# Belt-driven linear slide for a desktop robot arm

## Who needs it, and why
Schools, laboratories and small workshops own a desktop arm that serves one spot. A powered slide lets it serve a row of stations along a bench.

## Volume and cost
- 300 a year.
- Making cost: aim for €450 each, without arm or controller.
- All tooling together: €20,000 at most.

## Performance
- Carries 2.7 kg (arm and load), with up to 3 N m of tilt to either side.
- 700 mm of working travel at 100 mm/s, ramped at 0.5 m/s², on a level bench.
- Returns to a station within 0.3 mm.

## Size and mass
- At most 1,200 mm long and 200 mm deep, without the cable's plug.
- Arm's mounting face at most 80 mm above the bench.
- At most 4.5 kg.

## What it must fit
- Arm base: seven M3 threads standing 6 mm up. From the base's centre, three lie 62 mm to the front at 12 mm spacing, and two lie 62 mm to each side, 26 mm apart.
- Bench: stands free for gentle work; takes M6 bolts for fast work.
- Existing controller: 12 V, 12 W, drives one two-phase stepper at 1.5 A a phase, and supplies 5 V for sensors.
- Its 8-core cable ends in a GX16-8 plug. The inlet survives a 60 N tug in any direction, 35 mm out from the panel.
- Signals: a home position, and distance from a 50 × 25 mm ultrasonic module looking across the working side.

## Use and service
- Indoors, with ordinary dust.
- Belt tension can be reset with the arm in place.
- The motor can be changed without slackening the belt.

## Design

## What the arm asks of the slide

The arm and its load weigh 27 N, so 3 N m of tilt means that weight acting 111 mm from the rail's middle. With about 0.7 kg of carriage, 3.4 kg moves. I allow 10 N of drag for rollers, wipers and belt. The ramp adds 3.4 kg × 0.5 m/s² = 1.7 N, so the drive must give 12 N at 100 mm/s. The bench is level, so there is no brake to buy or to power.

## Rods let into a profile

Two free 10 mm shafts would be the cheapest guide. Over 880 mm, 33 N in the middle bends the pair by FL³/48EI = 2.3 mm. A ball rail on a beam is stiff, but a long ground rail and a machined seat for it eat into €450.

I take a 6063-T6 profile, 880 long, 42 wide and 43 high, with a hardened 6 mm rod let into each upper edge. A plain box of that size with 1.8 mm walls has about 83,000 mm⁴. It sags some 0.04 mm over the 702 mm between the feet. The grooves are extruded 6.2 mm open and their lips are rolled over the rods, so the rods need no screws. The end blocks trap them lengthwise.

Four U-groove rollers run on the outer sides of the rods, 56 mm apart along the rail. The rods are 35 mm apart, so the full tilt and the weight put about 50 N along the axis of each roller on the loaded side.

## The belt goes home through the hollow

If the belt passed outside the profile, above and below, the pulley would have to be at least 43 mm across. The motor's 0.32 N m at speed would then give at most 15 N, against the 12 N needed. So the upper run lies in a channel on top and the lower run returns through the hollow.

That allows a 25-tooth pulley at 3 mm pitch: 75 mm a turn and an 11.9 mm pitch radius. The motor turns at 80 rpm and gives 320 / 11.9 = 27 N, over twice the need. At standstill it holds 33 N.

A reducer would give finer steps and a kinder inertia ratio, but it adds cost and backlash. With this margin I drive directly. A full step is 0.375 mm; sixteen microsteps divide it to 0.023 mm and smooth the run.

The belt is HTD 3M, 15 mm wide, polyurethane with steel cords, set to 100 N. That exceeds the motor's pull, so the slack run stays tight. It stretches 0.1% at that load, so 10 N of drag on 0.81 m of belt moves the carriage by 0.08 mm at most.

## The belt's pull stays off the motor

Two runs at 100 N pull the pulley sideways with 200 N. A pulley on the motor's own 5 mm shaft would put all of that on small motor bearings meant for a few tens of newtons. Each pulley therefore has its own 303 stainless shaft between two 6900 bearings, in a block milled from 6061-T6.

Three bearings sit in turned caps and the fourth in the nose of the motor mount. The mount has three M4 screws of its own. The NEMA 17 motor hangs on four long M3 screws through block and mount, and a clamp coupling joins the shafts. The motor comes off while the mount still carries the drive shaft.

## Taking out play, and tightening the belt

The carriage is milled from 6061-T6, 96 × 82 × 26 mm. The front rollers are bolted straight to it. The rear two hang from eccentric bushes with 0.75 mm of throw, turned from above until the play is gone. The adapter plate covers them, so it must come off for this. Two unequally spaced dowels bring it back to the same place, one way round only.

The belt's ends are gripped over seven teeth each. The clamps slide in T-slots, whose grooves take the moment of the pull. One has 9 mm of stroke. Its screw is reached through a hole in the wiper cap and its lock screw from the carriage's rear face, both with the arm on.

## Standing on a bench unbolted

On feet no wider than the rail, the arm would tip it: 27 N × 90 mm = 2.4 N m, against about 1.3 N m from 4.0 kg. The feet therefore reach 66 mm to the front, no further out than the adapter plate, and 102 mm to the rear, the arm's working side, with rubber strips 63 and 99 mm from the rail's middle.

To the front, 27 N × 48 mm = 1.3 N m tips it. I estimate the slide's centre of gravity 11 mm behind the rail's middle, so 39 N × 74 mm = 2.9 N m holds it down, a factor of 2.2. Feet that reach only 48 mm to the front would leave a factor of 1.2, too little for an arm that could topple onto someone, and the M6 holes don't help a slide that stands free.

## Signals and the cable's tug

None of the slide's own cables crosses the moving joint. The arm's own leads trail, tied at two holes in the adapter plate. A roller-lever switch under the carriage's skirt marks home, and the ultrasonic module stands beside it on a seat under the rail.

The controller's cable screws onto a socket in a steel angle on the motor mount. The worst tug bends it at a row of holes: 60 N × 92 mm over 22.4 mm of net width. In 3 mm DC01 that is 164 MPa against a usual yield near 200; 2 mm would see about 370. The grade guarantees no minimum yield, and EN 10130 lets a design count on only 140, so the angle fails by calculation. Before release it must change to a steel of guaranteed yield, such as S235, which would leave a factor of 1.4; a pull test must then confirm it. The angle also carries a small board that feeds the sensors and filters the home signal. A hood covers both.

An upright plate with two slots lies between the left block and its end cap.

## Making 300 a year

The cost aim and tooling limit settle the processes. Blocks, mount and carriage are milled from bar, shafts and bushes turned, and flat pieces laser-cut. Tooling is kept to where it pays, chiefly the profile's die, a press tool for the pulley flanges, and two simple moulds, for the ABS end caps and the acetal wiper caps, each used 600 times a year. The hood would need a larger mould for half that number, so it is printed in PA12.

## Order of assembly

1. Roll in the rods; fit feet and seat.
2. Build the carriage with its clamps open, run it on and set the eccentrics.
3. Screw on both blocks, then fit shafts, caps and motor mount.
4. Push the belt through the hollow; a ramp in each block leads its end out. Clamp and tension it.
5. Fit motor, end caps, socket, board, hood and sensors. The adapter plate goes on last.

## Check against the brief

- **Payload and tilt:** not shown yet; about 50 N a roller by calculation, to be checked against the maker's axial rating; play under full tilt to be tested.
- **Travel:** met; 776 mm between hard stops, against 700.
- **Speed and ramp:** 27 N against 12 N; the drag and the motor's torque at speed are to be tested.
- **Return within 0.3 mm:** to be tested. Steps are counted without an encoder, and the load's inertia is roughly 90 times the rotor's, so every move must be ramped.
- **Length and depth:** met; 1,019 and 175.5 mm, over hood, plate and socket, against 1,200 and 200.
- **Arm face:** met; 69 mm above the bench, against 80.
- **Mass:** estimated at 4.0 kg from the parts' volumes, against 4.5; to be weighed.
- **Arm base and M6 bolts:** met; seven M3 threads stand 6 mm up, and each foot has four 6.6 mm holes.
- **Free standing:** to be tested; a factor of 2.2 to the front by calculation and, by estimate, only 1.5 lengthwise at the left stop. Fast work needs the bolts.
- **Controller:** plug, voltage and motor type met; 12 W to be measured.
- **Home and distance signals:** met; both reach the controller's cable.
- **60 N tug:** not met by calculation; 164 MPa leaves a factor of 1.2 to the steel's usual yield, which is not guaranteed, and exceeds the 140 MPa allowed for design. The steel must change, then be tested.
- **Dust:** felts wipe the rods; there are no bellows. To be tested.
- **Belt and motor service:** met; the tension and lock screws are reached with the arm on, and the mount holds the drive shaft while the motor is off.
- **Cost and tooling:** not costed; parts, assembly and tools must be priced against €450 and €20,000 before release. Direct drive, rolled-in rods and few tools serve them.

design.py (build123d, millimetres) builds the pieces and their assembly, and ends with product, the parts list, where each made piece names the folder of its shop programs. Its other words: bodies: what moves as one, the first standing still; joins: how the copies of a body hold; joints: a tree, each at 0 in the pose drawn; stops: copies that meet at the end of a range; couples: gears, screws, belts and cables; followers: pushed along until they touch; cables: drawn only; order: each copy with the way it comes from, and how far; show: about six seconds of the product at work; in_place: wound, tied or threaded where it sits; carries: the load of its use; yearly: how many are made in a year; spec: the ratings, loads, sizes and flows of such a product; drives: what moves each axis; tools: tool points with their payload. Part 1 of 2:

FILE: design.py
"""Belt-driven linear slide that carries a desktop robot arm along a bench."""

import math

from build123d import *


CLEAR = {2: 2.4, 3: 3.4, 4: 4.5, 5: 5.5, 6: 6.6}  # clearance holes, by thread
CORE = {2: 1.6, 3: 2.5, 4: 3.3, 5: 4.2}  # tap drills
PITCH = {2: 0.4, 2.5: 0.45, 3: 0.5, 4: 0.7, 5: 0.8, 16: 1}
SINK = {3: 6.8, 4: 9.0}  # countersinks for ISO 10642 heads
EDGE = 0.4  # broken edges and lead-ins
DOWEL_PRESS = 0.02  # a pressed dowel's hole is reamed so much under

# Feet and sensor seat
FOOT_L, FOOT_T, FOOT_R, FOOT_FRONT = 62, 8, 3, -66
FOOT_REAR = 102  # the long side lies under the arm's working side
FOOT_X = (-298, 404)
FOOT_BOLTS = [(x, y) for x in (-21, 21) for y in (FOOT_FRONT + 10, FOOT_REAR - 10)]  # for M6 bench bolts
FOOT_SCREW_X, FOOT_CBORE_D, SLOT_GRIP = 13, 10.5, 4.3  # under an M5x10 that runs right through its slot nut
FOOT_PIN_X, SLOT_PIN_D, SLOT_PIN_L = 25, 6, 10  # two dowels stand in the rail's slot and set each foot, and the seat, square
FOOT_POCKET, FOOT_POCKET_Y, FOOT_POCKET_DEPTH = (50, 64, 8), 43, 5  # in the underside
PAD_L, PAD_W, PAD_T, PAD_SUNK, PAD_REBATE = 56, 5, 2, 1, 5.5  # a strip under each foot's front and rear edge
PAD_Y = (FOOT_FRONT + PAD_REBATE - PAD_W / 2, FOOT_REAR - PAD_REBATE + PAD_W / 2)
RAIL_Z = FOOT_T + PAD_T - PAD_SUNK  # underside of the rail; heights in the rail are measured from it
SEAT_L, SEAT_T, SEAT_R = 80, 5, 2
SEAT_SCREW_X, SEAT_PIN_X = 21, 33
SEAT_WINDOW, SEAT_WINDOW_Y = (60, 22, 5), 58
STRAP_X, STRAP_Y, STRAP_SPAN, STRAP_HOLE_D, STRAP_W, STRAP_T = -35, 49.5, 8, 3.2, 2.5, 1  # the tie that grips the sensors' leads
STRAP_HOLES = [(STRAP_X, STRAP_Y + s * STRAP_SPAN / 2) for s in (-1, 1)]
SEAT_X = FOOT_X[0] - FOOT_L / 2 - SEAT_L / 2 - 0.5

# Profile and guide rods
RAIL_L, RAIL_W, RAIL_H, RAIL_WALL = 880, 42, 43, 1.8
FLANK_H, HEAD_W = 26, 37.6
FLANK_STEPS = [(18.5, FLANK_H), (18.5, 27.5), (20, 27.5), (20, 30.5), (17.3, 30.5), (17.3, 32.3), (HEAD_W / 2, 32.3)]
CHANNEL_W, CHANNEL_Z, WEB = 26, 33, 1.6  # the belt's channel
NECK_Y = 15.7
SLOT_W, SLOT_LIP, SLOT_ROOM_W, SLOT_H = 6.2, 2, 10.4, 6.5  # takes M5 sliding nuts for a 6 mm T-slot
ROD_D, ROD_Y, ROD_Z, ROD_L = 6, 17.5, 38, RAIL_L - 0.4
GROOVE_OPEN, ROD_LIP_W = 6.2, 1.3  # as extruded, before the lips are rolled onto the rods
AXIS_H = 28  # pulley axes
LOW_PORT, HIGH_PORT = (15, 5.5), (6, AXIS_H)  # screw ports
PORT_BOSS, PORT_SLIT, PORT_THREAD = 3.7, 1.6, 12
PORTS = [(s * y, z) for y, z in (HIGH_PORT, LOW_PORT) for s in (-1, 1)]

# Belt and pulleys: HTD 3M, 25 teeth, 75 mm a turn
BELT_PITCH, BELT_W, BELT_BACK, BELT_TOOTH_R, TOOTH_DROP, PITCH_LINE = 3, 15, 1.2, 0.85, 0.35, 0.38
TEETH, GROOVE_R, TOOTH_TIP_R = 25, 0.95, 0.25
PITCH_R = TEETH * BELT_PITCH / (2 * math.pi)
PULLEY_R = PITCH_R - PITCH_LINE
PULLEY_W, PULLEY_BORE, COLLAR_D, COLLAR_BORE, BEAD_D, BEAD_H = 16, 12, 18, 16, 19, 0.5
FLANGE_D, FLANGE_T, FLANGE_BORE, FLARE, FLARE_R = 27, 1, 18.1, 15, 2  # flared by 15 degrees from the tips of the teeth
HUB_END = PULLEY_W / 2 + FLANGE_T
SET_SCREW_ANGLES = (0, 6 * 360 / TEETH)  # each lies in a groove

# Pulley blocks, with the origin on the pulley's axis and +x toward the profile
BLOCK_L, BLOCK_H, BLOCK_IN, BLOCK_R = 50, 51, 28, 1
BLOCK_OUT, BLOCK_TOP = BLOCK_L - BLOCK_IN, BLOCK_H - AXIS_H
AXIS_X, AXIS_Z = RAIL_L / 2 + BLOCK_IN, RAIL_Z + AXIS_H
POCKET_W, POCKET_Z, POCKET_R, BLOCK_WALL = 20, (-19.5, 19.5), 7.5, 6
WINDOW_W, WINDOW_R, BELT_WINDOWS = 19, 3.25, ((8.5, 17.5), (-17, -8))
RAMP = 30  # degrees; leads the belt's end from the floor of the profile's hollow up into the lower window
PORT_CBORE_D, PORT_CBORE = 7.5, 4.2
PILOT_H, PILOT_PLAY, PILOT_Z = 2, 0.3, (LOW_PORT[1] + HIGH_PORT[1]) / 2 - AXIS_H
PILOT = (RAIL_W - 2 * RAIL_WALL - PILOT_PLAY, HIGH_PORT[1] - LOW_PORT[1] - 2 * PORT_BOSS - PILOT_PLAY, 4)
RAMP_R, RAMP_Z = (PILOT_H + BLOCK_WALL + 1) * math.tan(math.radians(RAMP)), BELT_WINDOWS[1][0] + math.tan(math.radians(RAMP))
BLOCK_BORE, RECESS_D, RECESS = FLANGE_D + 0.5, 36, 4.5  # bore and depth
CHEEK_HOLE, CHEEK_HOLE_D, CHEEK_HOLE_DEPTH = (23.5, -2), 3.4, 4
CAP_SCREW_R, CAP_SCREW_ANGLES, CAP_CBORE_D, CAP_CBORE = 17, (90, 200, 340), 8.2, 2.3
HEEL = CAP_CBORE + 0.05  # each head clamps the cap, and its outer half heels on the block
CAP_SCREWS = [(CAP_SCREW_R * math.cos(math.radians(a)), CAP_SCREW_R * math.sin(math.radians(a))) for a in CAP_SCREW_ANGLES]
MOTOR_SQUARE, MOTOR_CBORE_D, MOTOR_CBORE = 31, 6, 4  # NEMA 17 hole square
MOTOR_SCREWS = [(i * MOTOR_SQUARE / 2, j * MOTOR_SQUARE / 2) for i, j in ((1, 1), (-1, 1), (-1, -1), (1, -1))]
END_SCREWS_TOP, END_SCREWS_LOW = [(-13, 20), (13, 20)], [(6.5, -23), (-6.5, -23)]
END_SCREWS, END_THREAD = END_SCREWS_TOP + END_SCREWS_LOW, 10

# Bearings (6900), their caps and the shafts; seats, bores and spigots are masked for anodising and keep these sizes
BEARING_BORE, BEARING_D, BEARING_W, INNER_RING_D = 10, 22, 6, 13.8
LIP_D, LIP_T, NOSE_L = 20, 4, 10.5
CAP_D, SPIGOT_D = RECESS_D - 0.1, BLOCK_BORE - 0.03
END_FLOAT = 0.2  # the caps' lips never squeeze the bearings
SHOULDER_Y = RAIL_W / 2 - LIP_T - BEARING_W - END_FLOAT / 2
SHAFT_D, JOURNAL_D, JOURNAL_L = PULLEY_BORE - 0.03, BEARING_BORE + 0.005, BEARING_W + 0.3  # journals are k5
FLAT_R, FLAT_L, STUB_D, STUB_END = 5.5, 8, 8, 28
SHOULDER_D = 13.6  # the pulley stops against it, in line with the belt

# End caps and upright plate
END_CAP_T, END_CAP_CROWN, END_CAP_R, CROWN_Z = 1.5, 6, 80, -1.5
DOME_Z, DOME_INSET, RIB_W, DRAFT, MOULD_R = (-18, 13), 0.7, 16, 2, 0.45
UPRIGHT_W, UPRIGHT_H, UPRIGHT_T, UPRIGHT_R = 50, 85, 6, 2
UPRIGHT_SLOT, UPRIGHT_SLOTS = (18, 5), [(-18, 44.5), (18, 44.5)]

# Motor (NEMA 17), coupling and mount
MOTOR_W, MOTOR_L, MOTOR_PILOT_D, MOTOR_PILOT, MOTOR_SHAFT_D, MOTOR_SHAFT_L = 42.3, 40, 22, 2, 5, 20
MOTOR_LEAD = (0, -MOTOR_W / 2, -35.5)  # the lead leaves the rear bell downward
COUPLING_D, COUPLING_L, COUPLING_Y, COUPLING_SCREW = 19, 25, 21, (6, 2.2, 3.5)
MOUNT_W, MOUNT_L, MOUNT_R, MOUNT_LIP, MOUNT_STEP = 43, 28, 3.5, 2, RECESS - 0.3
MOUNT_CBORE_D, MOUNT_CBORE, MOUNT_THREAD, MOUNT_KEY_D = 7.4, 4.2, 7, 5
MOUNT_KEY_HOLES = [(COUPLING_SCREW[0], MOUNT_W / 2, COUPLING_Y + z - RAIL_W / 2) for z in (COUPLING_SCREW[2], COUPLING_L - COUPLING_SCREW[2])]
MOTOR_Y = RAIL_W / 2 + MOUNT_L

# Hood over coupling and board, with the origin on the pulley's axis
HOOD_X, HOOD_Y, HOOD_LOW, HOOD_T, HOOD_R = -38, (26, 69), -22, 3, 5
HOOD_WINDOW, HOOD_WINDOW_Y = (34, 22), 41
HOOD_SCREWS = [(y, 10) for y in (34, 45)]  # above the home switch
POD_X, POD_FALL = -55, 6  # the hood's wing over the panel socket's leads

# Panel socket (GX16-8) for the controller's cable, on a steel angle that also carries the board
PANEL_Y, PANEL_BRACKET, PANEL_SOCKET_Z = 102, (30, 72, 30), 19  # width, foot, height
PANEL_T = 3  # thicker than the other brackets, as it takes a tug on the cable
PANEL_SCREWS = [(34.5, -11), (45, 10)]
GX_D, GX_FLATS, GX_FLANGE, GX_FRONT, GX_BACK, GX_CUPS, GX_PLAY = 16, 14.6, (19, 2), 7.5, 8, 12, 0.2
GX_PINS = sorted([(0, 0)] + [(4 * math.cos(math.tau * k / 7), 4 * math.sin(math.tau * k / 7)) for k in range(7)])

# Connector board, with the origin on its rear edge
BOARD_L, BOARD_Y, BOARD_T, BOARD_R, BOARD_REAR = 38, (-12, 20), 1.6, 1, 71
BOARD_HOLES, BOARD_HOLE_D, STANDOFF_D, STANDOFF_L = [(33.5, 9), (26, 1.5)], 3.2, 4.2, 6
PANEL_FOOT_HOLES = [(z, y - PANEL_Y) for y, z in PANEL_SCREWS]
PANEL_STANDOFFS = [(y, BOARD_REAR - x - PANEL_Y) for x, y in BOARD_HOLES]
MOUNT_THREADS = [(s * MOUNT_W / 2, z, y - RAIL_W / 2) for s, screws in ((1, PANEL_SCREWS), (-1, HOOD_SCREWS)) for y, z in screws]
PH_PITCH, PH_H, PH_FRONT, PH_BACK, PLUG_OUT = 2, 4.8, 6.25, 1.35, 2.5  # JST PH, side entry
SOCKETS = {"J1": (8, 0, 10, -90), "J2": (4, 0, -5.5, -90), "J3": (3, 22.5, BOARD_Y[0], 0), "J4": (3, 32, BOARD_Y[0], 0)}  # pins, mouth, turn

# Carriage, with the origin in the middle of its top
CARRIAGE_X, CARRIAGE_L, CARRIAGE_W, CARRIAGE_H, CARRIAGE_TOP = -222, 96, 82, 26, 56
TUNNEL_W, DECK = RAIL_W + 1, 12
ROLLER_D, ROLLER_W, ROLLER_ROOT_R, ROLLER_X = 17, 8, 7.4, 28  # SG15 track rollers
ROLLER_Y, ROLLER_POCKET = ROD_Y + ROD_D / 2 + ROLLER_ROOT_R, 20
SPACER_D, SPACER_NOSE_D, SPACER_NOSE, SPACER_BORE = 12, 8, 0.6, 5.1
SPACER_H = CARRIAGE_TOP - DECK - ROD_Z - ROLLER_W / 2
BUSH_D, BUSH_H, THROW, BUSH_PIN_D, BUSH_PIN_R, BUSH_PIN_DEPTH = 14, 8, 0.75, 2, 4.8, 3
BUSH_DEPTH, BUSH_PLAY, BUSH_BOLT_HOLE = BUSH_H + 0.5, 0.05, 7
BUSHES = [(-ROLLER_X, ROLLER_Y), (ROLLER_X, ROLLER_Y)]  # in the middle of the rear pockets, so the rollers clear them at any setting
ROLLERS = [(-ROLLER_X, -ROLLER_Y), (ROLLER_X, -ROLLER_Y)] + [(x + THROW, y) for x, y in BUSHES]
NOTCH_W, NOTCH_R, TENSION_Z = 26, 3.5, 47.5
GUIDE_W, GUIDE_Z, GUIDE_R, GUIDE_PLAY = 31, (46, 53), 7, 0.1  # grooves in the notches' walls, in which the clamp blocks slide
LOCK_X, LOCK_Z, LOCK_THREAD = 17, sum(GUIDE_Z) / 2, 12  # from the rear face
WIPER_SCREWS, WIPER_THREAD = [(-20, -6), (20, -6)], 8
WIPER_CAP_T, WIPER_CAP_BEVEL, WIPER_CAP_GAP, KEY_HOLE_D = 4, 1, 0.3, 7.6  # bevel and key hole
FELT_HEAD, FELT_Y, FELT_T, FELT_TONGUE, FELT_SQUEEZE = (6, 10), 26.5, 2.5, 5, 0.5
FELT_PLACES = [Location((s * FELT_Y, ROD_Z - CARRIAGE_TOP, 0), 90 + s * 90) for s in (-1, 1)]

# Belt clamps. The adjustable one has 9 of stroke, and is drawn in the middle of it, with 100 N in the belt (0.1% of stretch).
JAW_TEETH, CLAMP_W, CLAMP_R, JAW_T, CLAMP_SCREW_Y, TAKE_UP = 7, 24, 4, 5, 9.3, 4.5
CLAMP_L = JAW_TEETH * BELT_PITCH
JAW_Z = AXIS_H + PULLEY_R
CLAMP_Z = JAW_Z + BELT_BACK
CLAMP_T, CLAMP_STEM = GUIDE_Z[1] - CLAMP_Z, GUIDE_Z[0] - CLAMP_Z
CLAMP_HEAD = (CLAMP_L, GUIDE_W - GUIDE_PLAY, GUIDE_R)
CLAMP_CBORE_D, CLAMP_CBORE = 7.5, 5
CLAMP_SCREWS = [(0, -CLAMP_SCREW_Y), (0, CLAMP_SCREW_Y)]
CLAMP_X = (-34.5, 16.5)  # fixed, adjustable; a whole number of teeth apart
BRIDGE = (CLAMP_X[0] + CLAMP_L / 2, CLAMP_X[1] - CLAMP_L / 2 - TAKE_UP)

# Adapter plate
PLATE_W, PLATE_R, PLATE_T, TAB_W, TAB_REACH, TAB_R = 118, 30, 4, 62, 66, 2
PLATE_SCREWS, PLATE_THREAD = [(x, y) for y in (-37, 37) for x in (-43, -11, 11, 43)], 10
ARM_SCREWS = [(x, -62) for x in (-12, 0, 12)] + [(x, y) for x in (-62, 62) for y in (-13, 13)]  # tightened from below, they stand up as studs for the arm's base
PLATE_PINS, PLATE_PIN_D, PLATE_PIN_L, PLATE_PIN_OUT = [(0, -34), (0, 28)], 3, 8, 1.8  # unequal, so the plate goes on one way only
PLATE_PIN_HOLE, PLATE_PIN_DEPTH, CARRIAGE_PIN_DEPTH = PLATE_PIN_D + 0.03, 2.2, 7
PLATE_PIN_SLOT = 4  # the front dowel locates the plate; the rear one only clocks it, in a slot this long
TIE_HOLES, TIE_HOLE_D = [(21, 54), (35, 52)], 5

# Home switch and ultrasonic module on the seat
SHEET_T, SHEET_R, SHEET_CORNER = 2, 2, 2
SWITCH_X, SWITCH_Y, SWITCH_Z = -392, 39.3, 16.5  # between its two holes; the carriage presses its roller 1 past the point where it trips
SWITCH_SETTING = 3  # its height is set in two slots
SWITCH_SIZE, SWITCH_HOLES, SWITCH_BELOW, SWITCH_TERMINALS, TERMINAL_L = (19.8, 6.4, 10.2), 9.5, 2.9, (8, 0, -7.5), 3.5
LEVER_HINGE, LEVER_ROLLER, LEVER_ROLLER_D = (7.5, 8.3), (-9.5, 14.6), 4.8
SWITCH_BRACKET, SWITCH_FOOT_HOLES = (22, 14.5, 23), [(-6, -10), (6, -10)]  # width, foot, height
SWITCH_BRACKET_Y = SWITCH_Y - SWITCH_SIZE[1] / 2
SENSOR_BRACKET, SENSOR_FOOT_HOLES, SENSOR_BRACKET_Y = (54, 18, 30), [(-20, -13), (20, -13)], 80
SENSOR_SIZE, SENSOR_Z, SENSOR_SPACER = (50, 25, 1.6), 17.5, 4
SENSOR_HOLES, EYE_X, EYE_D, EYE_L = [(x, y) for x in (-22.5, 22.5) for y in (-9.5, 9.5)], 13, 16, 12
SWITCH_SLOTS = [(s * SWITCH_HOLES / 2, SWITCH_Z) for s in (-1, 1)]
SENSOR_THREADS = [(x, SENSOR_Z + z, 2) for x, z in SENSOR_HOLES]
SENSOR_EYES = [(s * EYE_X, SENSOR_Z, EYE_D + 1) for s in (-1, 1)]
SEAT_THREADS = [(SWITCH_X - SEAT_X + x, SWITCH_BRACKET_Y + y) for x, y in SWITCH_FOOT_HOLES] + [(x, SENSOR_BRACKET_Y - y) for x, y in SENSOR_FOOT_HOLES]
MOTOR_LEAD_D, RANGE_LEAD_D, WIRE_D = 3, 2.5, 1.3

# Travel between the blocks; the controller works over the middle 700 mm
REACH = RAIL_L / 2 - CARRIAGE_L / 2 - WIPER_CAP_T
TRAVEL = (-REACH - CARRIAGE_X, REACH - CARRIAGE_X)
# At 16 microsteps and a ramp of 0.5 m/s2, the 3.4 kg that move and 10 N of drag ask 12 N of the 27 N that the motor gives at 100 mm/s
MOTOR_HOLDING, MOTOR_RUNNING = 400, 320  # N mm, at a standstill and at 80 rpm

X, Y, Z = Vector(1, 0, 0), Vector(0, 1, 0), Vector(0, 0, 1)
UP, DOWN = (Align.CENTER, Align.CENTER, Align.MIN), (Align.CENTER, Align.CENTER, Align.MAX)


def mirrored(half):
    """A symmetric outline from the corners of its right half."""
    return half + [(-u, v) for u, v in reversed(half)]


def drilled_depth(thread, depth):
    """Full-diameter depth of the tap drill under a blind thread."""
    return depth + 4 * PITCH[thread]


def tapped_hole(thread, depth):
    """A blind tapped hole from z = 0 down, with the tap drill's room and point."""
    r, core, end = thread / 2, CORE[thread] / 2, drilled_depth(thread, depth)
    with BuildPart() as hole:
        with BuildSketch(Plane.XZ):
            Polygon((0, 0), (0, -end - core * math.tan(math.radians(20))), (core, -end), (core, -depth), (r, -depth), (r, 0), align=None)
        revolve(axis=Axis.Z)
    return hole.part


def drilled_hole(d, depth, tip=118):
    """A blind hole from z = 0 down, with the drill's point."""
    with BuildPart() as hole:
        with BuildSketch(Plane.XZ):
            Polygon((0, 0), (0, -depth - d / 2 / math.tan(math.radians(tip / 2))), (d / 2, -depth), (d / 2, 0), align=None)
        revolve(axis=Axis.Z)
    return hole.part


def rail_section(rolled=True):
    """The profile's section: x across the rail, y up. As extruded, the rods' grooves are open and their lips stand proud."""
    side, low, top, roof = RAIL_W / 2 - RAIL_WALL, RAIL_WALL, CHANNEL_Z - WEB, SLOT_H + WEB
    (low_y, low_z), (high_y, high_z) = LOW_PORT, HIGH_PORT
    with BuildSketch() as hollow:
        Polygon(*mirrored([(SLOT_ROOM_W / 2 + WEB, roof), (SLOT_ROOM_W / 2 + WEB, low), (low_y - PORT_BOSS, low), (low_y - PORT_BOSS, low_z + PORT_BOSS),
                           (side, low_z + PORT_BOSS), (side, FLANK_H - side + NECK_Y), (NECK_Y, FLANK_H), (NECK_Y, top), (high_y + PORT_BOSS, top),
                           (high_y + PORT_BOSS, high_z - PORT_BOSS), (high_y - PORT_BOSS, high_z - PORT_BOSS), (high_y - PORT_BOSS, top)]), align=None)
        corners = [Vector(s * (low_y - PORT_BOSS), low_z + PORT_BOSS) for s in (-1, 1)]
        bosses = hollow.vertices().filter_by(lambda v: abs(v.Y - high_z + PORT_BOSS) < 0.01 or any((Vector(v) - c).length < 0.01 for c in corners))
        others = [Vector(v) for v in hollow.vertices() if v not in bosses]
        fillet(bosses, 3.5)
        fillet(hollow.vertices().filter_by(lambda v: any((Vector(v) - c).length < 0.01 for c in others)), 1)
    with BuildSketch() as section:
        Polygon(*mirrored([(SLOT_ROOM_W / 2, SLOT_H), (SLOT_ROOM_W / 2, SLOT_LIP), (SLOT_W / 2, SLOT_LIP), (SLOT_W / 2, 0), (RAIL_W / 2, 0), (RAIL_W / 2, FLANK_H),
                           *FLANK_STEPS, (HEAD_W / 2, RAIL_H), (CHANNEL_W / 2, RAIL_H), (CHANNEL_W / 2, CHANNEL_Z)]), align=None)
        fillet(section.vertices(), 0.5)
        add(hollow.sketch, mode=Mode.SUBTRACT)
        with Locations(*[Location((s * y, z, 0), s * turn) for s in (-1, 1) for (y, z), turn in ((LOW_PORT, 45), (HIGH_PORT, 180))]):
            Circle(CORE[4] / 2, mode=Mode.SUBTRACT)
            Rectangle(PORT_SLIT, PORT_BOSS + 1, align=(Align.CENTER, Align.MIN), mode=Mode.SUBTRACT)
        with Locations((-ROD_Y, ROD_Z), (ROD_Y, ROD_Z)):
            Circle(ROD_D / 2, mode=Mode.SUBTRACT)
        if not rolled:
            closed = section.sketch.area
            with Locations(*[(s * (ROD_Y - ROD_D / 2 + GROOVE_OPEN), ROD_Z) for s in (-1, 1)]):
                SlotOverall(2 * GROOVE_OPEN, GROOVE_OPEN, mode=Mode.SUBTRACT)
            proud = (closed - section.sketch.area) / (4 * ROD_LIP_W)
            with Locations((0, ROD_Z)):
                with GridLocations(HEAD_W, GROOVE_OPEN + ROD_LIP_W, 2, 2):
                    Rectangle(2 * proud, ROD_LIP_W)
    return section.sketch


def make_profile(rolled=True):
    """The rods are laid into the open grooves; a pair of rolls then presses both home and closes the lips over them."""
    outline = rail_section(rolled)
    with BuildPart() as profile:
        with BuildSketch(Plane.YZ):
            add(outline)
        extrude(amount=RAIL_L / 2, both=True)
        for way in (-1, 1):
            with BuildSketch(Plane.YZ.offset(way * RAIL_L / 2)):
                with Locations(*PORTS):
                    Circle(4 / 2)
            extrude(amount=-way * PORT_THREAD, mode=Mode.SUBTRACT)
    return profile.part


def make_guide_rod():
    with BuildPart() as rod:
        Cylinder(ROD_D / 2, ROD_L)
        chamfer(rod.edges().filter_by(GeomType.CIRCLE), EDGE)
    return rod.part


def make_pulley_block():
    with BuildPart() as block:
        with BuildSketch(Plane.XZ) as side:
            with Locations((-BLOCK_OUT, -AXIS_H)):
                Rectangle(BLOCK_L, BLOCK_H, align=Align.MIN)
            fillet(side.vertices().group_by(Axis.X)[0], BLOCK_R)
        extrude(amount=RAIL_W / 2, both=True)
        chamfer(block.edges().group_by(Axis.Y)[0] + block.edges().group_by(Axis.Y)[-1] + block.edges().group_by(Axis.X)[-1].filter_by(Axis.Y), EDGE)
        # The pilot stands in the profile's hollow, between the screw ports
        with BuildSketch(Plane.YZ.offset(BLOCK_IN)):
            with Locations((0, PILOT_Z)):
                RectangleRounded(*PILOT)
        extrude(amount=PILOT_H)
        chamfer(block.edges().group_by(Axis.X)[-1], EDGE)
        # Room for the pulley, open to the outer end
        outer_end = Plane.YZ.offset(-BLOCK_OUT)
        with BuildSketch(outer_end):
            with Locations((0, sum(POCKET_Z) / 2)):
                RectangleRounded(POCKET_W, POCKET_Z[1] - POCKET_Z[0], POCKET_R)
        extrude(amount=BLOCK_L - BLOCK_WALL, mode=Mode.SUBTRACT)
        # Belt windows and the screws into the profile
        with BuildSketch(Plane.YZ.offset(BLOCK_IN + PILOT_H)):
            for low, high in BELT_WINDOWS:
                with Locations((0, (low + high) / 2)):
                    RectangleRounded(WINDOW_W, high - low, WINDOW_R)
        extrude(amount=-BLOCK_WALL - PILOT_H, mode=Mode.SUBTRACT)
        with BuildSketch(Plane.YZ.offset(BLOCK_IN + PILOT_H)):
            with Locations((0, RAMP_Z)):
                SlotCenterToCenter(BELT_W, 2 * RAMP_R)
        extrude(amount=-BLOCK_WALL - PILOT_H, taper=RAMP, mode=Mode.SUBTRACT)
        with BuildSketch(outer_end):
            with Locations(*[(y, z - AXIS_H) for y, z in PORTS]):
                Circle(CLEAR[4] / 2)
        extrude(amount=BLOCK_L, mode=Mode.SUBTRACT)
        with BuildSketch(outer_end):
            with Locations(*[(y, z - AXIS_H) for y, z in PORTS[2:]]):
                Circle(PORT_CBORE_D / 2)
        extrude(amount=PORT_CBORE, mode=Mode.SUBTRACT)
        with Locations(*[Plane((-BLOCK_OUT, y, z), z_dir=-X) for y, z in END_SCREWS]):
            add(tapped_hole(3, END_THREAD), mode=Mode.SUBTRACT)
        # Both cheeks are alike, so the motor goes on either side
        for cheek in (Plane((0, -RAIL_W / 2, 0), X, -Y), Plane((0, RAIL_W / 2, 0), -X, Y)):
            with BuildSketch(cheek):
                Circle(RECESS_D / 2)
                with Locations(*CAP_SCREWS):
                    Circle(CLEAR[4] / 2)
            extrude(amount=-RECESS, mode=Mode.SUBTRACT)
            with Locations(cheek):
                Hole(BLOCK_BORE / 2, RAIL_W / 2)
                with Locations((0, 0, -RECESS)):
                    Cone(BLOCK_BORE / 2 - EDGE, BLOCK_BORE / 2 + EDGE, 2 * EDGE, align=DOWN, mode=Mode.SUBTRACT)
                with Locations(*CAP_SCREWS):
                    CounterBoreHole(4 / 2, CAP_CBORE_D / 2, HEEL, RAIL_W / 2)
                with Locations(*MOTOR_SCREWS):
                    CounterBoreHole(CLEAR[3] / 2, MOTOR_CBORE_D / 2, MOTOR_CBORE, RAIL_W / 2)
            with Locations(cheek.shift_origin((CHEEK_HOLE[0], cheek.origin.Y, CHEEK_HOLE[1]))):
                add(drilled_hole(CHEEK_HOLE_D, CHEEK_HOLE_DEPTH, 140), mode=Mode.SUBTRACT)
    return block.part


def bearing_nose(flange_t):
    """Half section of a spigot with the seat for a 6900 bearing, from the lip round to the flange's rim."""
    seat, spigot = BEARING_D / 2, SPIGOT_D / 2
    return [(LIP_D / 2, -LIP_T), (seat, -LIP_T), (seat, EDGE - NOSE_L), (seat + EDGE, -NOSE_L), (spigot - EDGE, -NOSE_L), (spigot, EDGE - NOSE_L),
            (spigot, -flange_t), (CAP_D / 2 - EDGE, -flange_t), (CAP_D / 2, EDGE - flange_t)]


def make_bearing_cap():
    with BuildPart() as cap:
        with BuildSketch(Plane.XZ):
            Polygon(*bearing_nose(RECESS), (CAP_D / 2, -EDGE), (CAP_D / 2 - EDGE, 0), (LIP_D / 2 + EDGE, 0), (LIP_D / 2, -EDGE), align=None)
        revolve(axis=Axis.Z)
        with Locations(*CAP_SCREWS):
            CounterBoreHole(CLEAR[4] / 2, CAP_CBORE_D / 2, CAP_CBORE, RECESS)
    return cap.part


def shaft_steps(driven):
    """Diameter, start and end of each step of a pulley shaft."""
    end = SHOULDER_Y + JOURNAL_L
    steps = [(JOURNAL_D, -end, -SHOULDER_Y), (SHAFT_D, -SHOULDER_Y, HUB_END), (SHOULDER_D, HUB_END, SHOULDER_Y), (JOURNAL_D, SHOULDER_Y, end)]
    return steps + [(STUB_D - 0.01, end, STUB_END)] * driven


def pulley_shaft(driven):
    with BuildPart() as shaft:
        for d, start, end in shaft_steps(driven):
            with BuildPart() as step:
                with Locations((0, 0, start)):
                    Cylinder(d / 2, end - start, align=UP)
                chamfer(step.edges().group_by(Axis.Z)[0 if start < 0 else -1], EDGE / 2 if d > JOURNAL_D else EDGE)
        with Locations((FLAT_R, 0, 0)):
            Box(SHAFT_D, SHAFT_D, FLAT_L, align=(Align.MIN, Align.CENTER, Align.CENTER), mode=Mode.SUBTRACT)
    return shaft.part


def make_drive_shaft():
    return pulley_shaft(True)


def make_idler_shaft():
    return pulley_shaft(False)


def pulley_section():
    with BuildSketch() as teeth:
        Circle(PULLEY_R)
        with PolarLocations(PULLEY_R - TOOTH_DROP, TEETH):
            Circle(GROOVE_R, mode=Mode.SUBTRACT)
        fillet(teeth.vertices().filter_by(lambda v: Vector(v).length > PULLEY_R - 0.01 and abs(v.Y) > 0.01), TOOTH_TIP_R)
    return teeth.sketch


def make_pulley(staked=True):
    """The collars at both ends are staked over the flanges."""
    rim_d, rim_h = (BEAD_D, BEAD_H) if staked else (COLLAR_D, BEAD_H * (BEAD_D**2 - COLLAR_BORE**2) / (COLLAR_D**2 - COLLAR_BORE**2))
    with BuildPart() as pulley:
        extrude(pulley_section(), PULLEY_W / 2, both=True)
        Cylinder(COLLAR_D / 2, 2 * HUB_END)
        for way in (-1, 1):
            with BuildSketch(Plane.XY.offset(way * HUB_END)):
                Circle(rim_d / 2)
                Circle(COLLAR_BORE / 2, mode=Mode.SUBTRACT)
            extrude(amount=way * rim_h)
        Hole(PULLEY_BORE / 2)
        chamfer(pulley.edges().filter_by(GeomType.CIRCLE).filter_by(lambda e: abs(e.radius - PULLEY_BORE / 2) < 0.01), EDGE)
        for angle in SET_SCREW_ANGLES:
            with Locations(Plane.YZ.rotated((0, 0, angle))):
                Cylinder(3 / 2, PULLEY_R + 1, align=UP, mode=Mode.SUBTRACT)
    return pulley.part


def flange_face(z, inner, outer):
    """The line of a flange's face from the radius inner to outer: z = 0 on the belt's side, FLANGE_T on the other."""
    flare = math.radians(FLARE)
    knee = PULLEY_R - z * math.tan(flare / 2)
    with BuildLine() as line:
        FilletPolyline((inner, z), (knee, z), (outer, z + (outer - knee) * math.tan(flare)), radius=FLARE_R + FLANGE_T - z)
    return line.wire()


def make_pulley_flange():
    near = flange_face(0, FLANGE_BORE / 2, FLANGE_D / 2)
    far = flange_face(FLANGE_T, FLANGE_BORE / 2, FLANGE_D / 2)
    with BuildPart() as flange:
        with BuildSketch(Plane.XZ):
            with BuildLine():
                add([near, far])
                for end in (0, -1):
                    Line(*[face.vertices().sort_by(Axis.X)[end] for face in (near, far)])
            make_face()
        revolve(axis=Axis.Z)
    return flange.part


def make_motor_mount():
    with BuildPart() as mount:
        with BuildSketch():
            RectangleRounded(MOUNT_W, MOUNT_W, MOUNT_R)
        extrude(amount=MOUNT_L)
        chamfer(mount.edges().group_by(Axis.Z)[-1], EDGE)
        Hole(MOTOR_PILOT_D / 2)  # NEMA 17 pilot
        with Locations((0, 0, MOUNT_L)):
            Cone(MOTOR_PILOT_D / 2 - EDGE, MOTOR_PILOT_D / 2 + EDGE, 2 * EDGE, align=DOWN, mode=Mode.SUBTRACT)
        with Locations(*MOTOR_SCREWS):
            Hole(CLEAR[3] / 2)
        # The nose stands in the block's cheek and carries the drive shaft's rear bearing
        with BuildSketch(Plane.XZ):
            Polygon(*bearing_nose(MOUNT_STEP), (CAP_D / 2, 0), (MOTOR_PILOT_D / 2, 0), (MOTOR_PILOT_D / 2, MOUNT_LIP - LIP_T), (LIP_D / 2, MOUNT_LIP - LIP_T), align=None)
        revolve(axis=Axis.Z)
        # Its own three screws, into the threads that a bearing cap would take
        with Locations(*[(x, y, MOUNT_L) for x, y in CAP_SCREWS]):
            CounterBoreHole(CLEAR[4] / 2, MOUNT_CBORE_D / 2, MOUNT_CBORE, MOUNT_L + MOUNT_STEP)
        with Locations(*[Plane(at, z_dir=Y) for at in MOUNT_KEY_HOLES]):  # a way in to each of the coupling's screws
            Hole(MOUNT_KEY_D / 2, MOUNT_W / 2)
        with Locations(*[Plane(at, z_dir=(at[0], 0, 0)) for at in MOUNT_THREADS]):
            add(tapped_hole(3, MOUNT_THREAD), mode=Mode.SUBTRACT)
    return mount.part


def hood_pod(wall):
    """The wing beside the motor, whose rear end the socket's bracket closes; with a wall, the room inside it."""
    front, top = HOOD_Y[1] - HOOD_T, MOUNT_W / 2 + HOOD_T - wall
    with BuildPart() as pod:
        with BuildSketch(Plane.YZ.offset(POD_X + wall)):
            Polygon((front + wall, HOOD_LOW), (PANEL_Y, HOOD_LOW), (PANEL_Y, top - POD_FALL), (front + wall, top - POD_FALL * wall / (PANEL_Y - front)), align=None)
        extrude(amount=-MOUNT_W / 2 - POD_X - wall)
        fillet(pod.edges().group_by(Axis.X)[0].sort_by(Axis.Z)[-1], HOOD_R - wall)
    return pod.part


def make_hood():
    inner = MOUNT_W / 2
    with BuildPart() as hood:
        for wall, mode in ((0, Mode.ADD), (HOOD_T, Mode.SUBTRACT)):
            with BuildSketch(Plane.XZ.offset(-HOOD_Y[0] - wall)) as outline:
                with Locations((HOOD_X + wall, HOOD_LOW)):
                    Rectangle(inner + HOOD_T - HOOD_X - 2 * wall, inner + HOOD_T - wall - HOOD_LOW, align=Align.MIN)
                fillet(outline.vertices().group_by(Axis.Y)[-1], HOOD_R - wall)
            extrude(amount=HOOD_Y[0] - HOOD_Y[1] + 2 * wall, mode=mode)
            add(hood_pod(wall), mode=mode)
        # The front wall straddles the mount; the rear wall straddles the motor and the board
        for y, left in ((HOOD_Y[0], -inner - 0.3), (HOOD_Y[1] - HOOD_T, HOOD_X + HOOD_T)):
            with BuildSketch(Plane.XZ.offset(-y)) as notch:
                with Locations((left, HOOD_LOW)):
                    Rectangle(inner - left, inner - HOOD_LOW, align=Align.MIN)
                fillet(notch.vertices().group_by(Axis.Y)[-1], HOOD_R - HOOD_T)
            extrude(amount=-HOOD_T, mode=Mode.SUBTRACT)
        with BuildSketch(Plane.XY.offset(inner)):
            with Locations((0, HOOD_WINDOW_Y)):
                SlotOverall(*HOOD_WINDOW)
        extrude(amount=HOOD_T, mode=Mode.SUBTRACT)
        with BuildSketch(Plane.YZ.offset(inner)):
            with Locations(*HOOD_SCREWS):
                Circle(CLEAR[3] / 2)
        extrude(amount=HOOD_T, mode=Mode.SUBTRACT)
    return hood.part


def end_cap_dome(wall):
    """The bulge of an end cap and the rib between its upper screws; with a wall, the room inside them."""
    with BuildPart() as dome:
        with BuildSketch(Plane.XY.offset(0 if wall else END_CAP_T)) as plan:
            with Locations((0, sum(DOME_Z) / 2)):
                Rectangle(RAIL_W - 2 * DOME_INSET - 2 * wall, DOME_Z[1] - DOME_Z[0] - 2 * wall)
            with Locations((0, BLOCK_TOP - DOME_INSET - wall)):
                Rectangle(RIB_W - 2 * wall, BLOCK_TOP, align=(Align.CENTER, Align.MAX))
            fillet(plan.vertices(), 1.2)
        extrude(amount=END_CAP_CROWN, taper=DRAFT)
        with Locations((0, CROWN_Z, END_CAP_CROWN - END_CAP_R)):
            Cylinder(END_CAP_R - wall, 2 * RAIL_W, rotation=(0, 90, 0), mode=Mode.INTERSECT)
        if wall:
            fillet(dome.faces().sort_by(Axis.Z)[-1].edges(), MOULD_R)
    return dome.part


def make_end_cap():
    with BuildPart() as cap:
        with BuildSketch():
            with Locations((0, BLOCK_H / 2 - AXIS_H)):
                RectangleRounded(RAIL_W, BLOCK_H, BLOCK_R)
        extrude(amount=END_CAP_T, taper=DRAFT)
        add(end_cap_dome(0))
        fillet(cap.faces().filter_by(Plane.XY).sort_by(Axis.Z)[-1].inner_wires()[0].edges(), MOULD_R)
        add(end_cap_dome(END_CAP_T), mode=Mode.SUBTRACT)
        with Locations(*END_SCREWS):
            Hole(CLEAR[3] / 2)
    return cap.part


def upright_outline():
    with BuildSketch() as outline:
        with Locations((0, UPRIGHT_H / 2 - AXIS_H)):
            RectangleRounded(UPRIGHT_W, UPRIGHT_H, UPRIGHT_R)
        with Locations(*UPRIGHT_SLOTS):
            SlotOverall(*UPRIGHT_SLOT, rotation=90, mode=Mode.SUBTRACT)
    return outline.sketch


def make_upright_plate():
    with BuildPart() as plate:
        extrude(upright_outline(), UPRIGHT_T)
        with Locations(*END_SCREWS):
            Hole(CLEAR[3] / 2)
    return plate.part


def tunnel_plan():
    """The room under the carriage's deck, for the rail and the four rollers."""
    with BuildSketch() as plan:
        Rectangle(CARRIAGE_L + 20, TUNNEL_W)
        with Locations((-ROLLER_X, 0), (ROLLER_X, 0)):
            SlotCenterToCenter(2 * ROLLER_Y, ROLLER_POCKET, rotation=90)
    return plan.sketch


def make_carriage():
    with BuildPart() as carriage:
        Box(CARRIAGE_L, CARRIAGE_W, CARRIAGE_H, align=DOWN)
        chamfer(carriage.edges().filter_by(Axis.X), EDGE)
        with BuildSketch(Plane.XY.offset(-DECK)):
            add(tunnel_plan())
        extrude(amount=DECK - CARRIAGE_H, mode=Mode.SUBTRACT)
        # T-slots for the belt clamps, with a bridge between them for their screws
        slots = [(x + s * CARRIAGE_L / 2, 0) for x, s in zip(BRIDGE, (-1, 1))]
        with BuildSketch():
            with Locations(*slots):
                RectangleRounded(CARRIAGE_L, NOTCH_W, NOTCH_R)
        extrude(amount=-DECK, mode=Mode.SUBTRACT)
        with BuildSketch(Plane.XY.offset(LOCK_Z - CARRIAGE_TOP)):
            with Locations(*slots):
                RectangleRounded(CARRIAGE_L, GUIDE_W, GUIDE_R)
        extrude(amount=(GUIDE_Z[1] - GUIDE_Z[0] + GUIDE_PLAY) / 2, both=True, mode=Mode.SUBTRACT)
        with Locations(Plane((BRIDGE[1], 0, TENSION_Z - CARRIAGE_TOP), z_dir=X)):
            Hole(4 / 2, BRIDGE[1] - BRIDGE[0])
        with Locations(Plane((LOCK_X, CARRIAGE_W / 2, LOCK_Z - CARRIAGE_TOP), z_dir=Y)):
            CounterBoreHole(4 / 2, CLEAR[4] / 2, (CARRIAGE_W - GUIDE_W) / 2 - LOCK_THREAD, CARRIAGE_W / 2)
        with Locations(*PLATE_PINS):
            add(drilled_hole(PLATE_PIN_D - DOWEL_PRESS, CARRIAGE_PIN_DEPTH), mode=Mode.SUBTRACT)
        with Locations(*ROLLERS[:2]):
            Hole(5 / 2)
        with Locations(*BUSHES):
            CounterBoreHole(BUSH_BOLT_HOLE / 2, BUSH_D / 2, BUSH_DEPTH)
            Cone(BUSH_D / 2 - EDGE, BUSH_D / 2 + EDGE, 2 * EDGE, align=DOWN, mode=Mode.SUBTRACT)
        with Locations(*PLATE_SCREWS):
            add(tapped_hole(4, PLATE_THREAD), mode=Mode.SUBTRACT)
        for s in (-1, 1):
            with Locations(*[Plane((s * CARRIAGE_L / 2, y, z), z_dir=s * X) for y, z in WIPER_SCREWS]):
                add(tapped_hole(3, WIPER_THREAD), mode=Mode.SUBTRACT)
    return carriage.part


def make_eccentric_bush():
    with BuildPart() as bush:
        Cylinder((BUSH_D - BUSH_PLAY) / 2, BUSH_H, align=DOWN)
        chamfer(bush.edges().filter_by(GeomType.CIRCLE), EDGE)
        with Locations((THROW, 0)):
            Hole(5 / 2)
        with Locations((0, -BUSH_PIN_R), (0, BUSH_PIN_R)):  # for a pin spanner
            Hole(BUSH_PIN_D / 2, BUSH_PIN_DEPTH)
    return bush.part


def make_roller_spacer():
    with BuildPart() as spacer:
        Cylinder(SPACER_D / 2, SPACER_H - SPACER_NOSE, align=DOWN)
        Cylinder(SPACER_NOSE_D / 2, SPACER_H, align=DOWN)  # bears on the inner ring only
        Hole(SPACER_BORE / 2)
    return spacer.part


def clamp_outline():
    with BuildSketch() as outline:
        RectangleRounded(CLAMP_L, CLAMP_W, CLAMP_R)
    return outline.sketch


def make_clamp_block():
    """Its head slides in the carriage's grooves, which keep it square and take the moment of the belt's pull."""
    with BuildPart() as block:
        extrude(clamp_outline(), CLAMP_STEM)
        with BuildSketch(Plane.XY.offset(CLAMP_STEM)):
            RectangleRounded(*CLAMP_HEAD)
        extrude(amount=CLAMP_T - CLAMP_STEM)
        chamfer(block.edges().group_by(Axis.Z)[-1] + block.edges().group_by(Axis.Z)[0], EDGE)
        with Locations(*CLAMP_SCREWS):
            Hole(CLEAR[3] / 2)
        with Locations(Plane((CLAMP_L / 2, 0, TENSION_Z - CLAMP_Z), z_dir=X)):
            CounterBoreHole(CLEAR[4] / 2, CLAMP_CBORE_D / 2, CLAMP_CBORE, CLAMP_L)
    return block.part


def make_clamp_jaw():
    with BuildPart() as jaw:
        extrude(clamp_outline(), -JAW_T)
        with BuildSketch(Plane.XZ):
            with GridLocations(BELT_PITCH, 0, JAW_TEETH, 1):  # HTD 3M grooves
                SlotCenterToCenter(2 * TOOTH_DROP, 2 * GROOVE_R, rotation=90)
        extrude(amount=CLAMP_W, both=True, mode=Mode.SUBTRACT)
        with Locations(*CLAMP_SCREWS):
            Hole(3 / 2)
    return jaw.part


def felt_blank():
    """A wiper's head, which its pocket holds captive, and its tongue toward the rod."""
    with BuildSketch() as blank:
        Rectangle(*FELT_HEAD)
        Rectangle(FELT_Y - HEAD_W / 2 - 0.4, FELT_TONGUE, align=(Align.MIN, Align.CENTER))
        fillet(blank.vertices().filter_by(lambda v: v.X < FELT_HEAD[0] / 2 + 0.1), 1)
    return blank.sketch


def felt_pockets():
    with BuildPart() as pockets:
        with BuildSketch():
            with Locations(*FELT_PLACES):
                add(felt_blank())
        extrude(amount=FELT_T)
        fillet(pockets.edges().group_by(Axis.Z)[-1], MOULD_R)
    return pockets.part


def make_wiper_cap():
    with BuildPart() as cap:
        with BuildSketch() as outline:
            with Locations((0, -WIPER_CAP_GAP)):
                Rectangle(CARRIAGE_W, CARRIAGE_H - WIPER_CAP_GAP, align=(Align.CENTER, Align.MAX))
            with Locations((0, -DECK)):
                Rectangle(TUNNEL_W, CARRIAGE_H, align=(Align.CENTER, Align.MAX), mode=Mode.SUBTRACT)
                SlotCenterToCenter(2 * (TENSION_Z - CARRIAGE_TOP + DECK), KEY_HOLE_D, rotation=90, mode=Mode.SUBTRACT)  # way in for the tension screw
            fillet(outline.vertices().filter_by_position(Axis.Y, -DECK - 0.1, -DECK + 0.1), 1.5)
        extrude(amount=WIPER_CAP_T, taper=DRAFT / 2)
        chamfer(cap.edges().group_by(Axis.Z)[-1].group_by(Axis.Y)[0], WIPER_CAP_BEVEL)  # ramp for the home switch's roller
        add(felt_pockets(), mode=Mode.SUBTRACT)
        with Locations(Plane.XY.offset(WIPER_CAP_T)):
            with Locations(*WIPER_SCREWS):
                CounterSinkHole(CLEAR[3] / 2, SINK[3] / 2, counter_sink_angle=90)
    return cap.part


def wiper_outline():
    with BuildSketch() as outline:
        add(felt_blank())
        with Locations((FELT_Y - ROD_Y, 0)):
            Circle(ROD_D / 2 - FELT_SQUEEZE, mode=Mode.SUBTRACT)
    return outline.sketch


def make_wiper():
    with BuildPart() as wiper:
        extrude(wiper_outline(), FELT_T)
    return wiper.part


def plate_outline():
    with BuildSketch() as outline:
        RectangleRounded(PLATE_W, PLATE_W, PLATE_R)
        RectangleRounded(2 * TAB_REACH, TAB_W, TAB_R)
        RectangleRounded(TAB_W, 2 * TAB_REACH, TAB_R)
        fillet(outline.vertices().filter_by(lambda v: abs(abs(v.X) + abs(v.Y) - (PLATE_W + TAB_W) / 2) < 0.2), TAB_R)
        with Locations(*TIE_HOLES):  # the arm's leads are tied here
            Circle(TIE_HOLE_D / 2, mode=Mode.SUBTRACT)
    return outline.sketch


def make_adapter_plate():
    with BuildPart() as plate:
        extrude(plate_outline(), PLATE_T)
        with Locations(Plane.XY.offset(PLATE_T)):
            with Locations(*PLATE_SCREWS):
                CounterSinkHole(CLEAR[4] / 2, SINK[4] / 2, counter_sink_angle=90)
            with Locations(*ARM_SCREWS):
                Hole(3 / 2)
        with Locations(Plane((*PLATE_PINS[0], 0), z_dir=-Z)):
            add(drilled_hole(PLATE_PIN_HOLE, PLATE_PIN_DEPTH), mode=Mode.SUBTRACT)
        with BuildSketch():
            with Locations(PLATE_PINS[1]):
                SlotOverall(PLATE_PIN_SLOT, PLATE_PIN_HOLE, rotation=90)
        extrude(amount=PLATE_PIN_DEPTH, mode=Mode.SUBTRACT)
    return plate.part


def foot_outline():
    with BuildSketch() as outline:
        with Locations((0, (FOOT_FRONT + FOOT_REAR) / 2)):
            RectangleRounded(FOOT_L, FOOT_REAR - FOOT_FRONT, FOOT_R)
    return outline.sketch


def make_foot():
    with BuildPart() as foot:
        extrude(foot_outline(), FOOT_T)
        with Locations(*FOOT_BOLTS):
            Hole(CLEAR[6] / 2)
        with Locations(Plane.XY.rotated((0, 180, 0))):
            with Locations((-FOOT_SCREW_X, 0), (FOOT_SCREW_X, 0)):
                CounterBoreHole(CLEAR[5] / 2, FOOT_CBORE_D / 2, FOOT_T - SLOT_GRIP)
        with Locations((-FOOT_PIN_X, 0), (FOOT_PIN_X, 0)):
            Hole((SLOT_PIN_D - DOWEL_PRESS) / 2)
        with Locations((0, FOOT_FRONT), (0, FOOT_REAR)):  # rebates for the rubber pads
            Box(FOOT_L, 2 * PAD_REBATE, PAD_SUNK, align=UP, mode=Mode.SUBTRACT)
        with BuildSketch():
            with Locations((0, FOOT_POCKET_Y)):
                RectangleRounded(*FOOT_POCKET)
        extrude(amount=FOOT_POCKET_DEPTH, mode=Mode.SUBTRACT)
    return foot.part


def seat_outline():
    with BuildSketch() as outline:
        with Locations((0, (FOOT_REAR - RAIL_W / 2) / 2)):
            RectangleRounded(SEAT_L, FOOT_REAR + RAIL_W / 2, SEAT_R)
        with Locations((0, SEAT_WINDOW_Y)):
            RectangleRounded(*SEAT_WINDOW, mode=Mode.SUBTRACT)
    return outline.sketch


def make_sensor_seat():
    with BuildPart() as seat:
        extrude(seat_outline(), SEAT_T)
        with Locations(*SEAT_THREADS):
            Hole(3 / 2)
        with Locations(*STRAP_HOLES):
            Hole(STRAP_HOLE_D / 2)
        with Locations((-SEAT_PIN_X, 0), (SEAT_PIN_X, 0)):
            Hole((SLOT_PIN_D - DOWEL_PRESS) / 2)
        with Locations(Plane.XY.rotated((0, 180, 0))):
            with Locations((-SEAT_SCREW_X, 0), (SEAT_SCREW_X, 0)):
                CounterBoreHole(CLEAR[5] / 2, FOOT_CBORE_D / 2, SEAT_T - SLOT_GRIP)
    return seat.part


def angle_bracket(size, foot_holes, upright_holes=(), slots=(), thickness=SHEET_T):
    """A bent angle: its foot lies on z = 0 toward -y, and the back of its upright on y = 0. upright_holes: x, z, diameter; slots: x, z."""
    width, foot, height = size
    with BuildPart() as bracket:
        with BuildSketch(Plane.YZ) as section:
            Polygon((-foot, 0), (0, 0), (0, height), (-thickness, height), (-thickness, thickness), (-foot, thickness), align=None)
            fillet(section.vertices().sort_by_distance((0, 0))[0], SHEET_R + thickness)
            fillet(section.vertices().sort_by_distance((-thickness, thickness))[0], SHEET_R)
        extrude(amount=width / 2, both=True)
        fillet(bracket.edges().filter_by(Axis.Z).group_by(Axis.Y)[0] + bracket.edges().filter_by(Axis.Y).group_by(Axis.Z)[-1], SHEET_CORNER)
        with Locations(*foot_holes):
            Hole(CLEAR[3] / 2)
        for x, z, d in upright_holes:
            with Locations(Plane.XZ.shift_origin((x, 0, z))):
                Hole(d / 2)
        for x, z in slots:
            with BuildSketch(Plane.XZ):
                with Locations((x, z)):
                    SlotCenterToCenter(SWITCH_SETTING, CLEAR[2], rotation=90)
            extrude(amount=thickness, mode=Mode.SUBTRACT)
    return bracket.part


def make_switch_bracket():
    return angle_bracket(SWITCH_BRACKET, SWITCH_FOOT_HOLES, slots=SWITCH_SLOTS)


def make_sensor_bracket():
    return angle_bracket(SENSOR_BRACKET, SENSOR_FOOT_HOLES, SENSOR_THREADS + SENSOR_EYES)

def socket_section(play):
    """The threaded neck of a GX16 socket, with the two flats that keep it from turning."""
    with BuildSketch() as section:
        Circle((GX_D + play) / 2)
        Rectangle(2 * GX_D, GX_FLATS + play, mode=Mode.INTERSECT)
    return section.sketch


def make_socket_bracket():
    angle, neck = angle_bracket(PANEL_BRACKET, PANEL_FOOT_HOLES, thickness=PANEL_T), socket_section(GX_PLAY)
    with BuildPart() as bracket:
        add(angle)
        with Locations(*PANEL_STANDOFFS):
            Hole(STANDOFF_D / 2)
        with BuildSketch(Plane.XZ):
            with Locations((0, PANEL_SOCKET_Z)):
                add(neck)
        extrude(amount=PANEL_T, mode=Mode.SUBTRACT)
    return bracket.part


def board_outline():
    with BuildSketch() as outline:
        with Locations((BOARD_L / 2, sum(BOARD_Y) / 2)):
            RectangleRounded(BOARD_L, BOARD_Y[1] - BOARD_Y[0], BOARD_R)
    return outline.sketch


def make_connector_board():
    with BuildPart() as board:
        extrude(board_outline(), BOARD_T)
        with Locations(*BOARD_HOLES):
            Hole(BOARD_HOLE_D / 2)
    return board.part


# Bought parts


def make_belt():
    # The belt is open: its ends lie under the carriage's bridge, a tooth past each jaw. Drawn as one loop
    run = round(AXIS_X / BELT_PITCH)  # teeth from the middle to a pulley
    turns = [math.radians(-90 - k * 360 / TEETH) for k in range(TEETH // 2 + 1)]
    left = [(-k * BELT_PITCH, -math.pi / 2) for k in range(run)] + [(-AXIS_X, a) for a in turns] + [((k + 0.5 - run) * BELT_PITCH, math.pi / 2) for k in range(run)]
    tip = TOOTH_DROP + BELT_TOOTH_R * 0.9
    tooth = [(BELT_TOOTH_R, PULLEY_R), (BELT_TOOTH_R * 0.55, PULLEY_R - tip), (-BELT_TOOTH_R * 0.55, PULLEY_R - tip), (-BELT_TOOTH_R, PULLEY_R)]
    half = [(x + r * math.cos(a) - u * math.sin(a), r * math.sin(a) + u * math.cos(a)) for x, a in left for u, r in tooth][2:]
    back = SlotCenterToCenter(2 * AXIS_X, 2 * (PULLEY_R + BELT_BACK)).wire()
    section = Plane.XZ.offset(-BELT_W / 2) * Face(back, [Wire.make_polygon(mirrored(half))])
    with BuildPart() as belt:
        extrude(section, BELT_W, dir=-Y, clean=False)
    return belt.part


def ring(outside, bore, height):
    with BuildPart() as part:
        Cylinder(outside / 2, height, align=UP)
        Hole(bore / 2)
    return part.part


def make_bearing_outer():
    with BuildPart() as outer:
        add(ring(BEARING_D, INNER_RING_D + 0.2, BEARING_W))
        with Locations((0, 0, 0), (0, 0, BEARING_W)):  # the seals lie below the faces
            Cylinder(BEARING_D / 2 - 1.4, 0.6, mode=Mode.SUBTRACT)
    return outer.part


def make_roller():
    with BuildPart() as roller:
        Cylinder(ROLLER_D / 2, ROLLER_W)
        chamfer(roller.edges().filter_by(GeomType.CIRCLE), 0.3)
        Torus(ROLLER_ROOT_R + ROD_D / 2 + 0.05, ROD_D / 2 + 0.05, mode=Mode.SUBTRACT)
        with Locations((0, 0, -ROLLER_W / 2), (0, 0, ROLLER_W / 2)):  # the seals lie below the faces
            Cylinder(ROLLER_D / 2 - 1.8, 1, mode=Mode.SUBTRACT)
        Hole(SPACER_NOSE_D / 2 + 0.05)
    return roller.part


def make_motor():
    with BuildPart() as motor:
        for start, length, corner in ((0, 8, 4), (8, MOTOR_L - 17, 6), (MOTOR_L - 9, 9, 4)):  # front bell, laminations, rear bell
            with BuildSketch(Plane.XY.offset(-start)) as frame:
                Rectangle(MOTOR_W, MOTOR_W)
                chamfer(frame.vertices(), corner)
            extrude(amount=-length)
        Cylinder(MOTOR_PILOT_D / 2 - 0.025, MOTOR_PILOT, align=UP)
        with Locations((0, 0, -9)):
            Cylinder(11.1, MOTOR_L - 18, align=DOWN, mode=Mode.SUBTRACT)
        Hole(MOTOR_SHAFT_D / 2 + 0.03)
        with Locations(*MOTOR_SCREWS):
            Hole(3 / 2, 5)
        with Locations(Plane(MOTOR_LEAD, z_dir=-Y)):  # grommet
            Cylinder(2.8, 1.5, align=UP)
        with Locations((0, 0, -MOTOR_L)):  # sunk heads of the tie screws
            with Locations(*MOTOR_SCREWS):
                Cylinder(3, 1, align=UP, mode=Mode.SUBTRACT)
    return motor.part


def make_motor_rotor():
    with BuildPart() as rotor:
        with Locations((0, 0, MOTOR_SHAFT_L)):
            Cylinder(MOTOR_SHAFT_D / 2, MOTOR_SHAFT_L + MOTOR_L - 1, align=DOWN)
        with Locations((0, 0, -9.1)):
            Cylinder(11, MOTOR_L - 18.2, align=DOWN)
    return rotor.part


def coupling_screw_seats():
    offset, seat, from_end = COUPLING_SCREW
    return [Plane((offset, seat, z), z_dir=Y) for z in (from_end, COUPLING_L - from_end)]


def make_coupling():
    with BuildPart() as coupling:
        Cylinder(COUPLING_D / 2, COUPLING_L, align=UP)
        Hole(MOTOR_SHAFT_D / 2)
        Cylinder(STUB_D / 2, COUPLING_L - 8, align=UP, mode=Mode.SUBTRACT)
        for k in range(6):  # the beam's cuts
            with Locations(Location((0, 0, 7.5 + 2 * k), 180 * (k in (1, 3, 4)))):
                with Locations((-3, 0, 0)):
                    Box(COUPLING_D, COUPLING_D, 0.6, align=(Align.MIN, Align.CENTER, Align.CENTER), mode=Mode.SUBTRACT)
        with Locations((0, 0, 0), (0, 0, COUPLING_L - 7.5)):  # clamp slits
            Box(COUPLING_D, 0.8, 7.5, align=(Align.MIN, Align.CENTER, Align.MIN), mode=Mode.SUBTRACT)
        with Locations(*coupling_screw_seats()):
            Cylinder(2.4, COUPLING_D, align=UP, mode=Mode.SUBTRACT)
            Cylinder(1.4, COUPLING_SCREW[1], align=DOWN, mode=Mode.SUBTRACT)
            Cylinder(2.5 / 2, COUPLING_D, align=DOWN, mode=Mode.SUBTRACT)
    return coupling.part


def make_slot_nut():
    with BuildPart() as nut:
        with Locations((-3, 0, 0)):
            Box(16, SLOT_ROOM_W - 0.6, 3.5, align=UP)
            Box(16, SLOT_W - 0.4, 1.2, align=DOWN)
        with Locations((-7, 0, SLOT_H - SLOT_LIP - 1.5)):  # the sprung ball keeps the nut where it is put
            Sphere(1.5)
        Hole(5 / 2)
    return nut.part


def make_rubber_pad():
    with BuildPart() as pad:
        Box(PAD_L, PAD_W, PAD_T, align=DOWN)
    return pad.part


def make_panel_socket():
    """The panel's outer face is z = 0."""
    neck = socket_section(0)
    with BuildPart() as socket:
        extrude(neck, -GX_BACK)
        Cylinder(GX_FLANGE[0] / 2, GX_FLANGE[1], align=UP)
        Cylinder(GX_D / 2, GX_FRONT, align=UP)  # M16x1, for the plug's locking ring
        Cylinder(GX_D / 2 - 1.7, GX_FRONT, align=UP, mode=Mode.SUBTRACT)
        with Locations((1.7 - GX_D / 2, 0)):  # key
            Cylinder(1, GX_FRONT, align=UP)
        with Locations(*GX_PINS):  # pins, and solder cups behind them
            Cylinder(0.75, GX_FRONT - 1.5, align=UP)
            Cylinder(0.9, GX_CUPS, align=DOWN)
    return socket.part


def make_sensor_spacer():
    with BuildPart() as spacer:
        add(hex_nut(2, 4, SENSOR_SPACER))
        with Locations((0, 0, SENSOR_SPACER - 1)):  # the floor of its thread, and its stud
            Cylinder(2 / 2, 4, align=UP)
    return spacer.part


def make_home_switch():
    length, width, height = SWITCH_SIZE
    with BuildPart() as switch:
        with Locations((0, 0, -SWITCH_BELOW)):
            Box(length, width, height, align=UP)
            with Locations(*[(x, 0) for x in SWITCH_TERMINALS]):
                Box(0.6, 2.4, TERMINAL_L, align=DOWN)
        with Locations(*[(LEVER_HINGE[0], s * (width / 2 - 0.6), LEVER_HINGE[1]) for s in (-1, 1)]):  # ears of the lever's hinge
            Box(3, 1.2, 3)
        with Locations(Plane.XZ):
            with Locations((-SWITCH_HOLES / 2, 0), (SWITCH_HOLES / 2, 0)):
                Hole(CLEAR[2] / 2)
            with Locations(LEVER_HINGE):
                Hole(0.55)
    return switch.part


def make_switch_lever():
    with BuildPart() as lever:
        with BuildSketch(Plane.XZ):
            with BuildLine():
                Line(LEVER_HINGE, LEVER_ROLLER)
            trace(line_width=0.5)
            with Locations(LEVER_HINGE):
                Circle(0.8)
        extrude(amount=1.9, both=True)
        with Locations(Plane.XZ):
            with Locations(LEVER_ROLLER):
                Cylinder(LEVER_ROLLER_D / 2, 3.2)
            with Locations(LEVER_HINGE):
                Cylinder(0.5, SWITCH_SIZE[1])
    return lever.part


def make_socket(pins):
    """A side-entry JST PH socket: its mouth at the origin, facing -y."""
    with BuildPart() as socket:
        Box(PH_PITCH * pins + 1.9, PH_FRONT + PH_BACK, PH_H, align=(Align.CENTER, Align.MIN, Align.MIN))
        with Locations((0, 0, 0.6)):
            Box(PH_PITCH * pins + 0.7, 5, PH_H - 1.2, align=(Align.CENTER, Align.MIN, Align.MIN), mode=Mode.SUBTRACT)
            Box(2, 4, PH_H, align=(Align.CENTER, Align.MIN, Align.MIN), mode=Mode.SUBTRACT)  # keyway
    return socket.part


def make_plug(pins):
    with BuildPart() as plug:
        with Locations((0, -PLUG_OUT, 0.6)):
            Box(PH_PITCH * pins + 0.74, 5 + PLUG_OUT, PH_H - 1.2, align=(Align.CENTER, Align.MIN, Align.MIN))
            Box(1.8, 3.8 + PLUG_OUT, PH_H - 0.6, align=(Align.CENTER, Align.MIN, Align.MIN))  # key
            Box(PH_PITCH * pins + 1.9, 1, PH_H - 0.6, align=(Align.CENTER, Align.MIN, Align.MIN))  # grip
    return plug.part


SENSOR_SOCKET = Plane((SENSOR_SIZE[0] / 2 - 4, 0, -SENSOR_SIZE[2]), -Y, -Z).location


def make_ultrasonic_module():
    with BuildPart() as module:
        Box(*SENSOR_SIZE, align=DOWN)
        with Locations(*SENSOR_HOLES):
            Hole(CLEAR[2] / 2)
        with Locations((-EYE_X, 0), (EYE_X, 0)):
            Cylinder(EYE_D / 2, EYE_L, align=UP)
            with Locations((0, 0, EYE_L)):
                Hole(EYE_D / 2 - 1.5, 1)
        with Locations(SENSOR_SOCKET):
            add(make_socket(3))
    return module.part
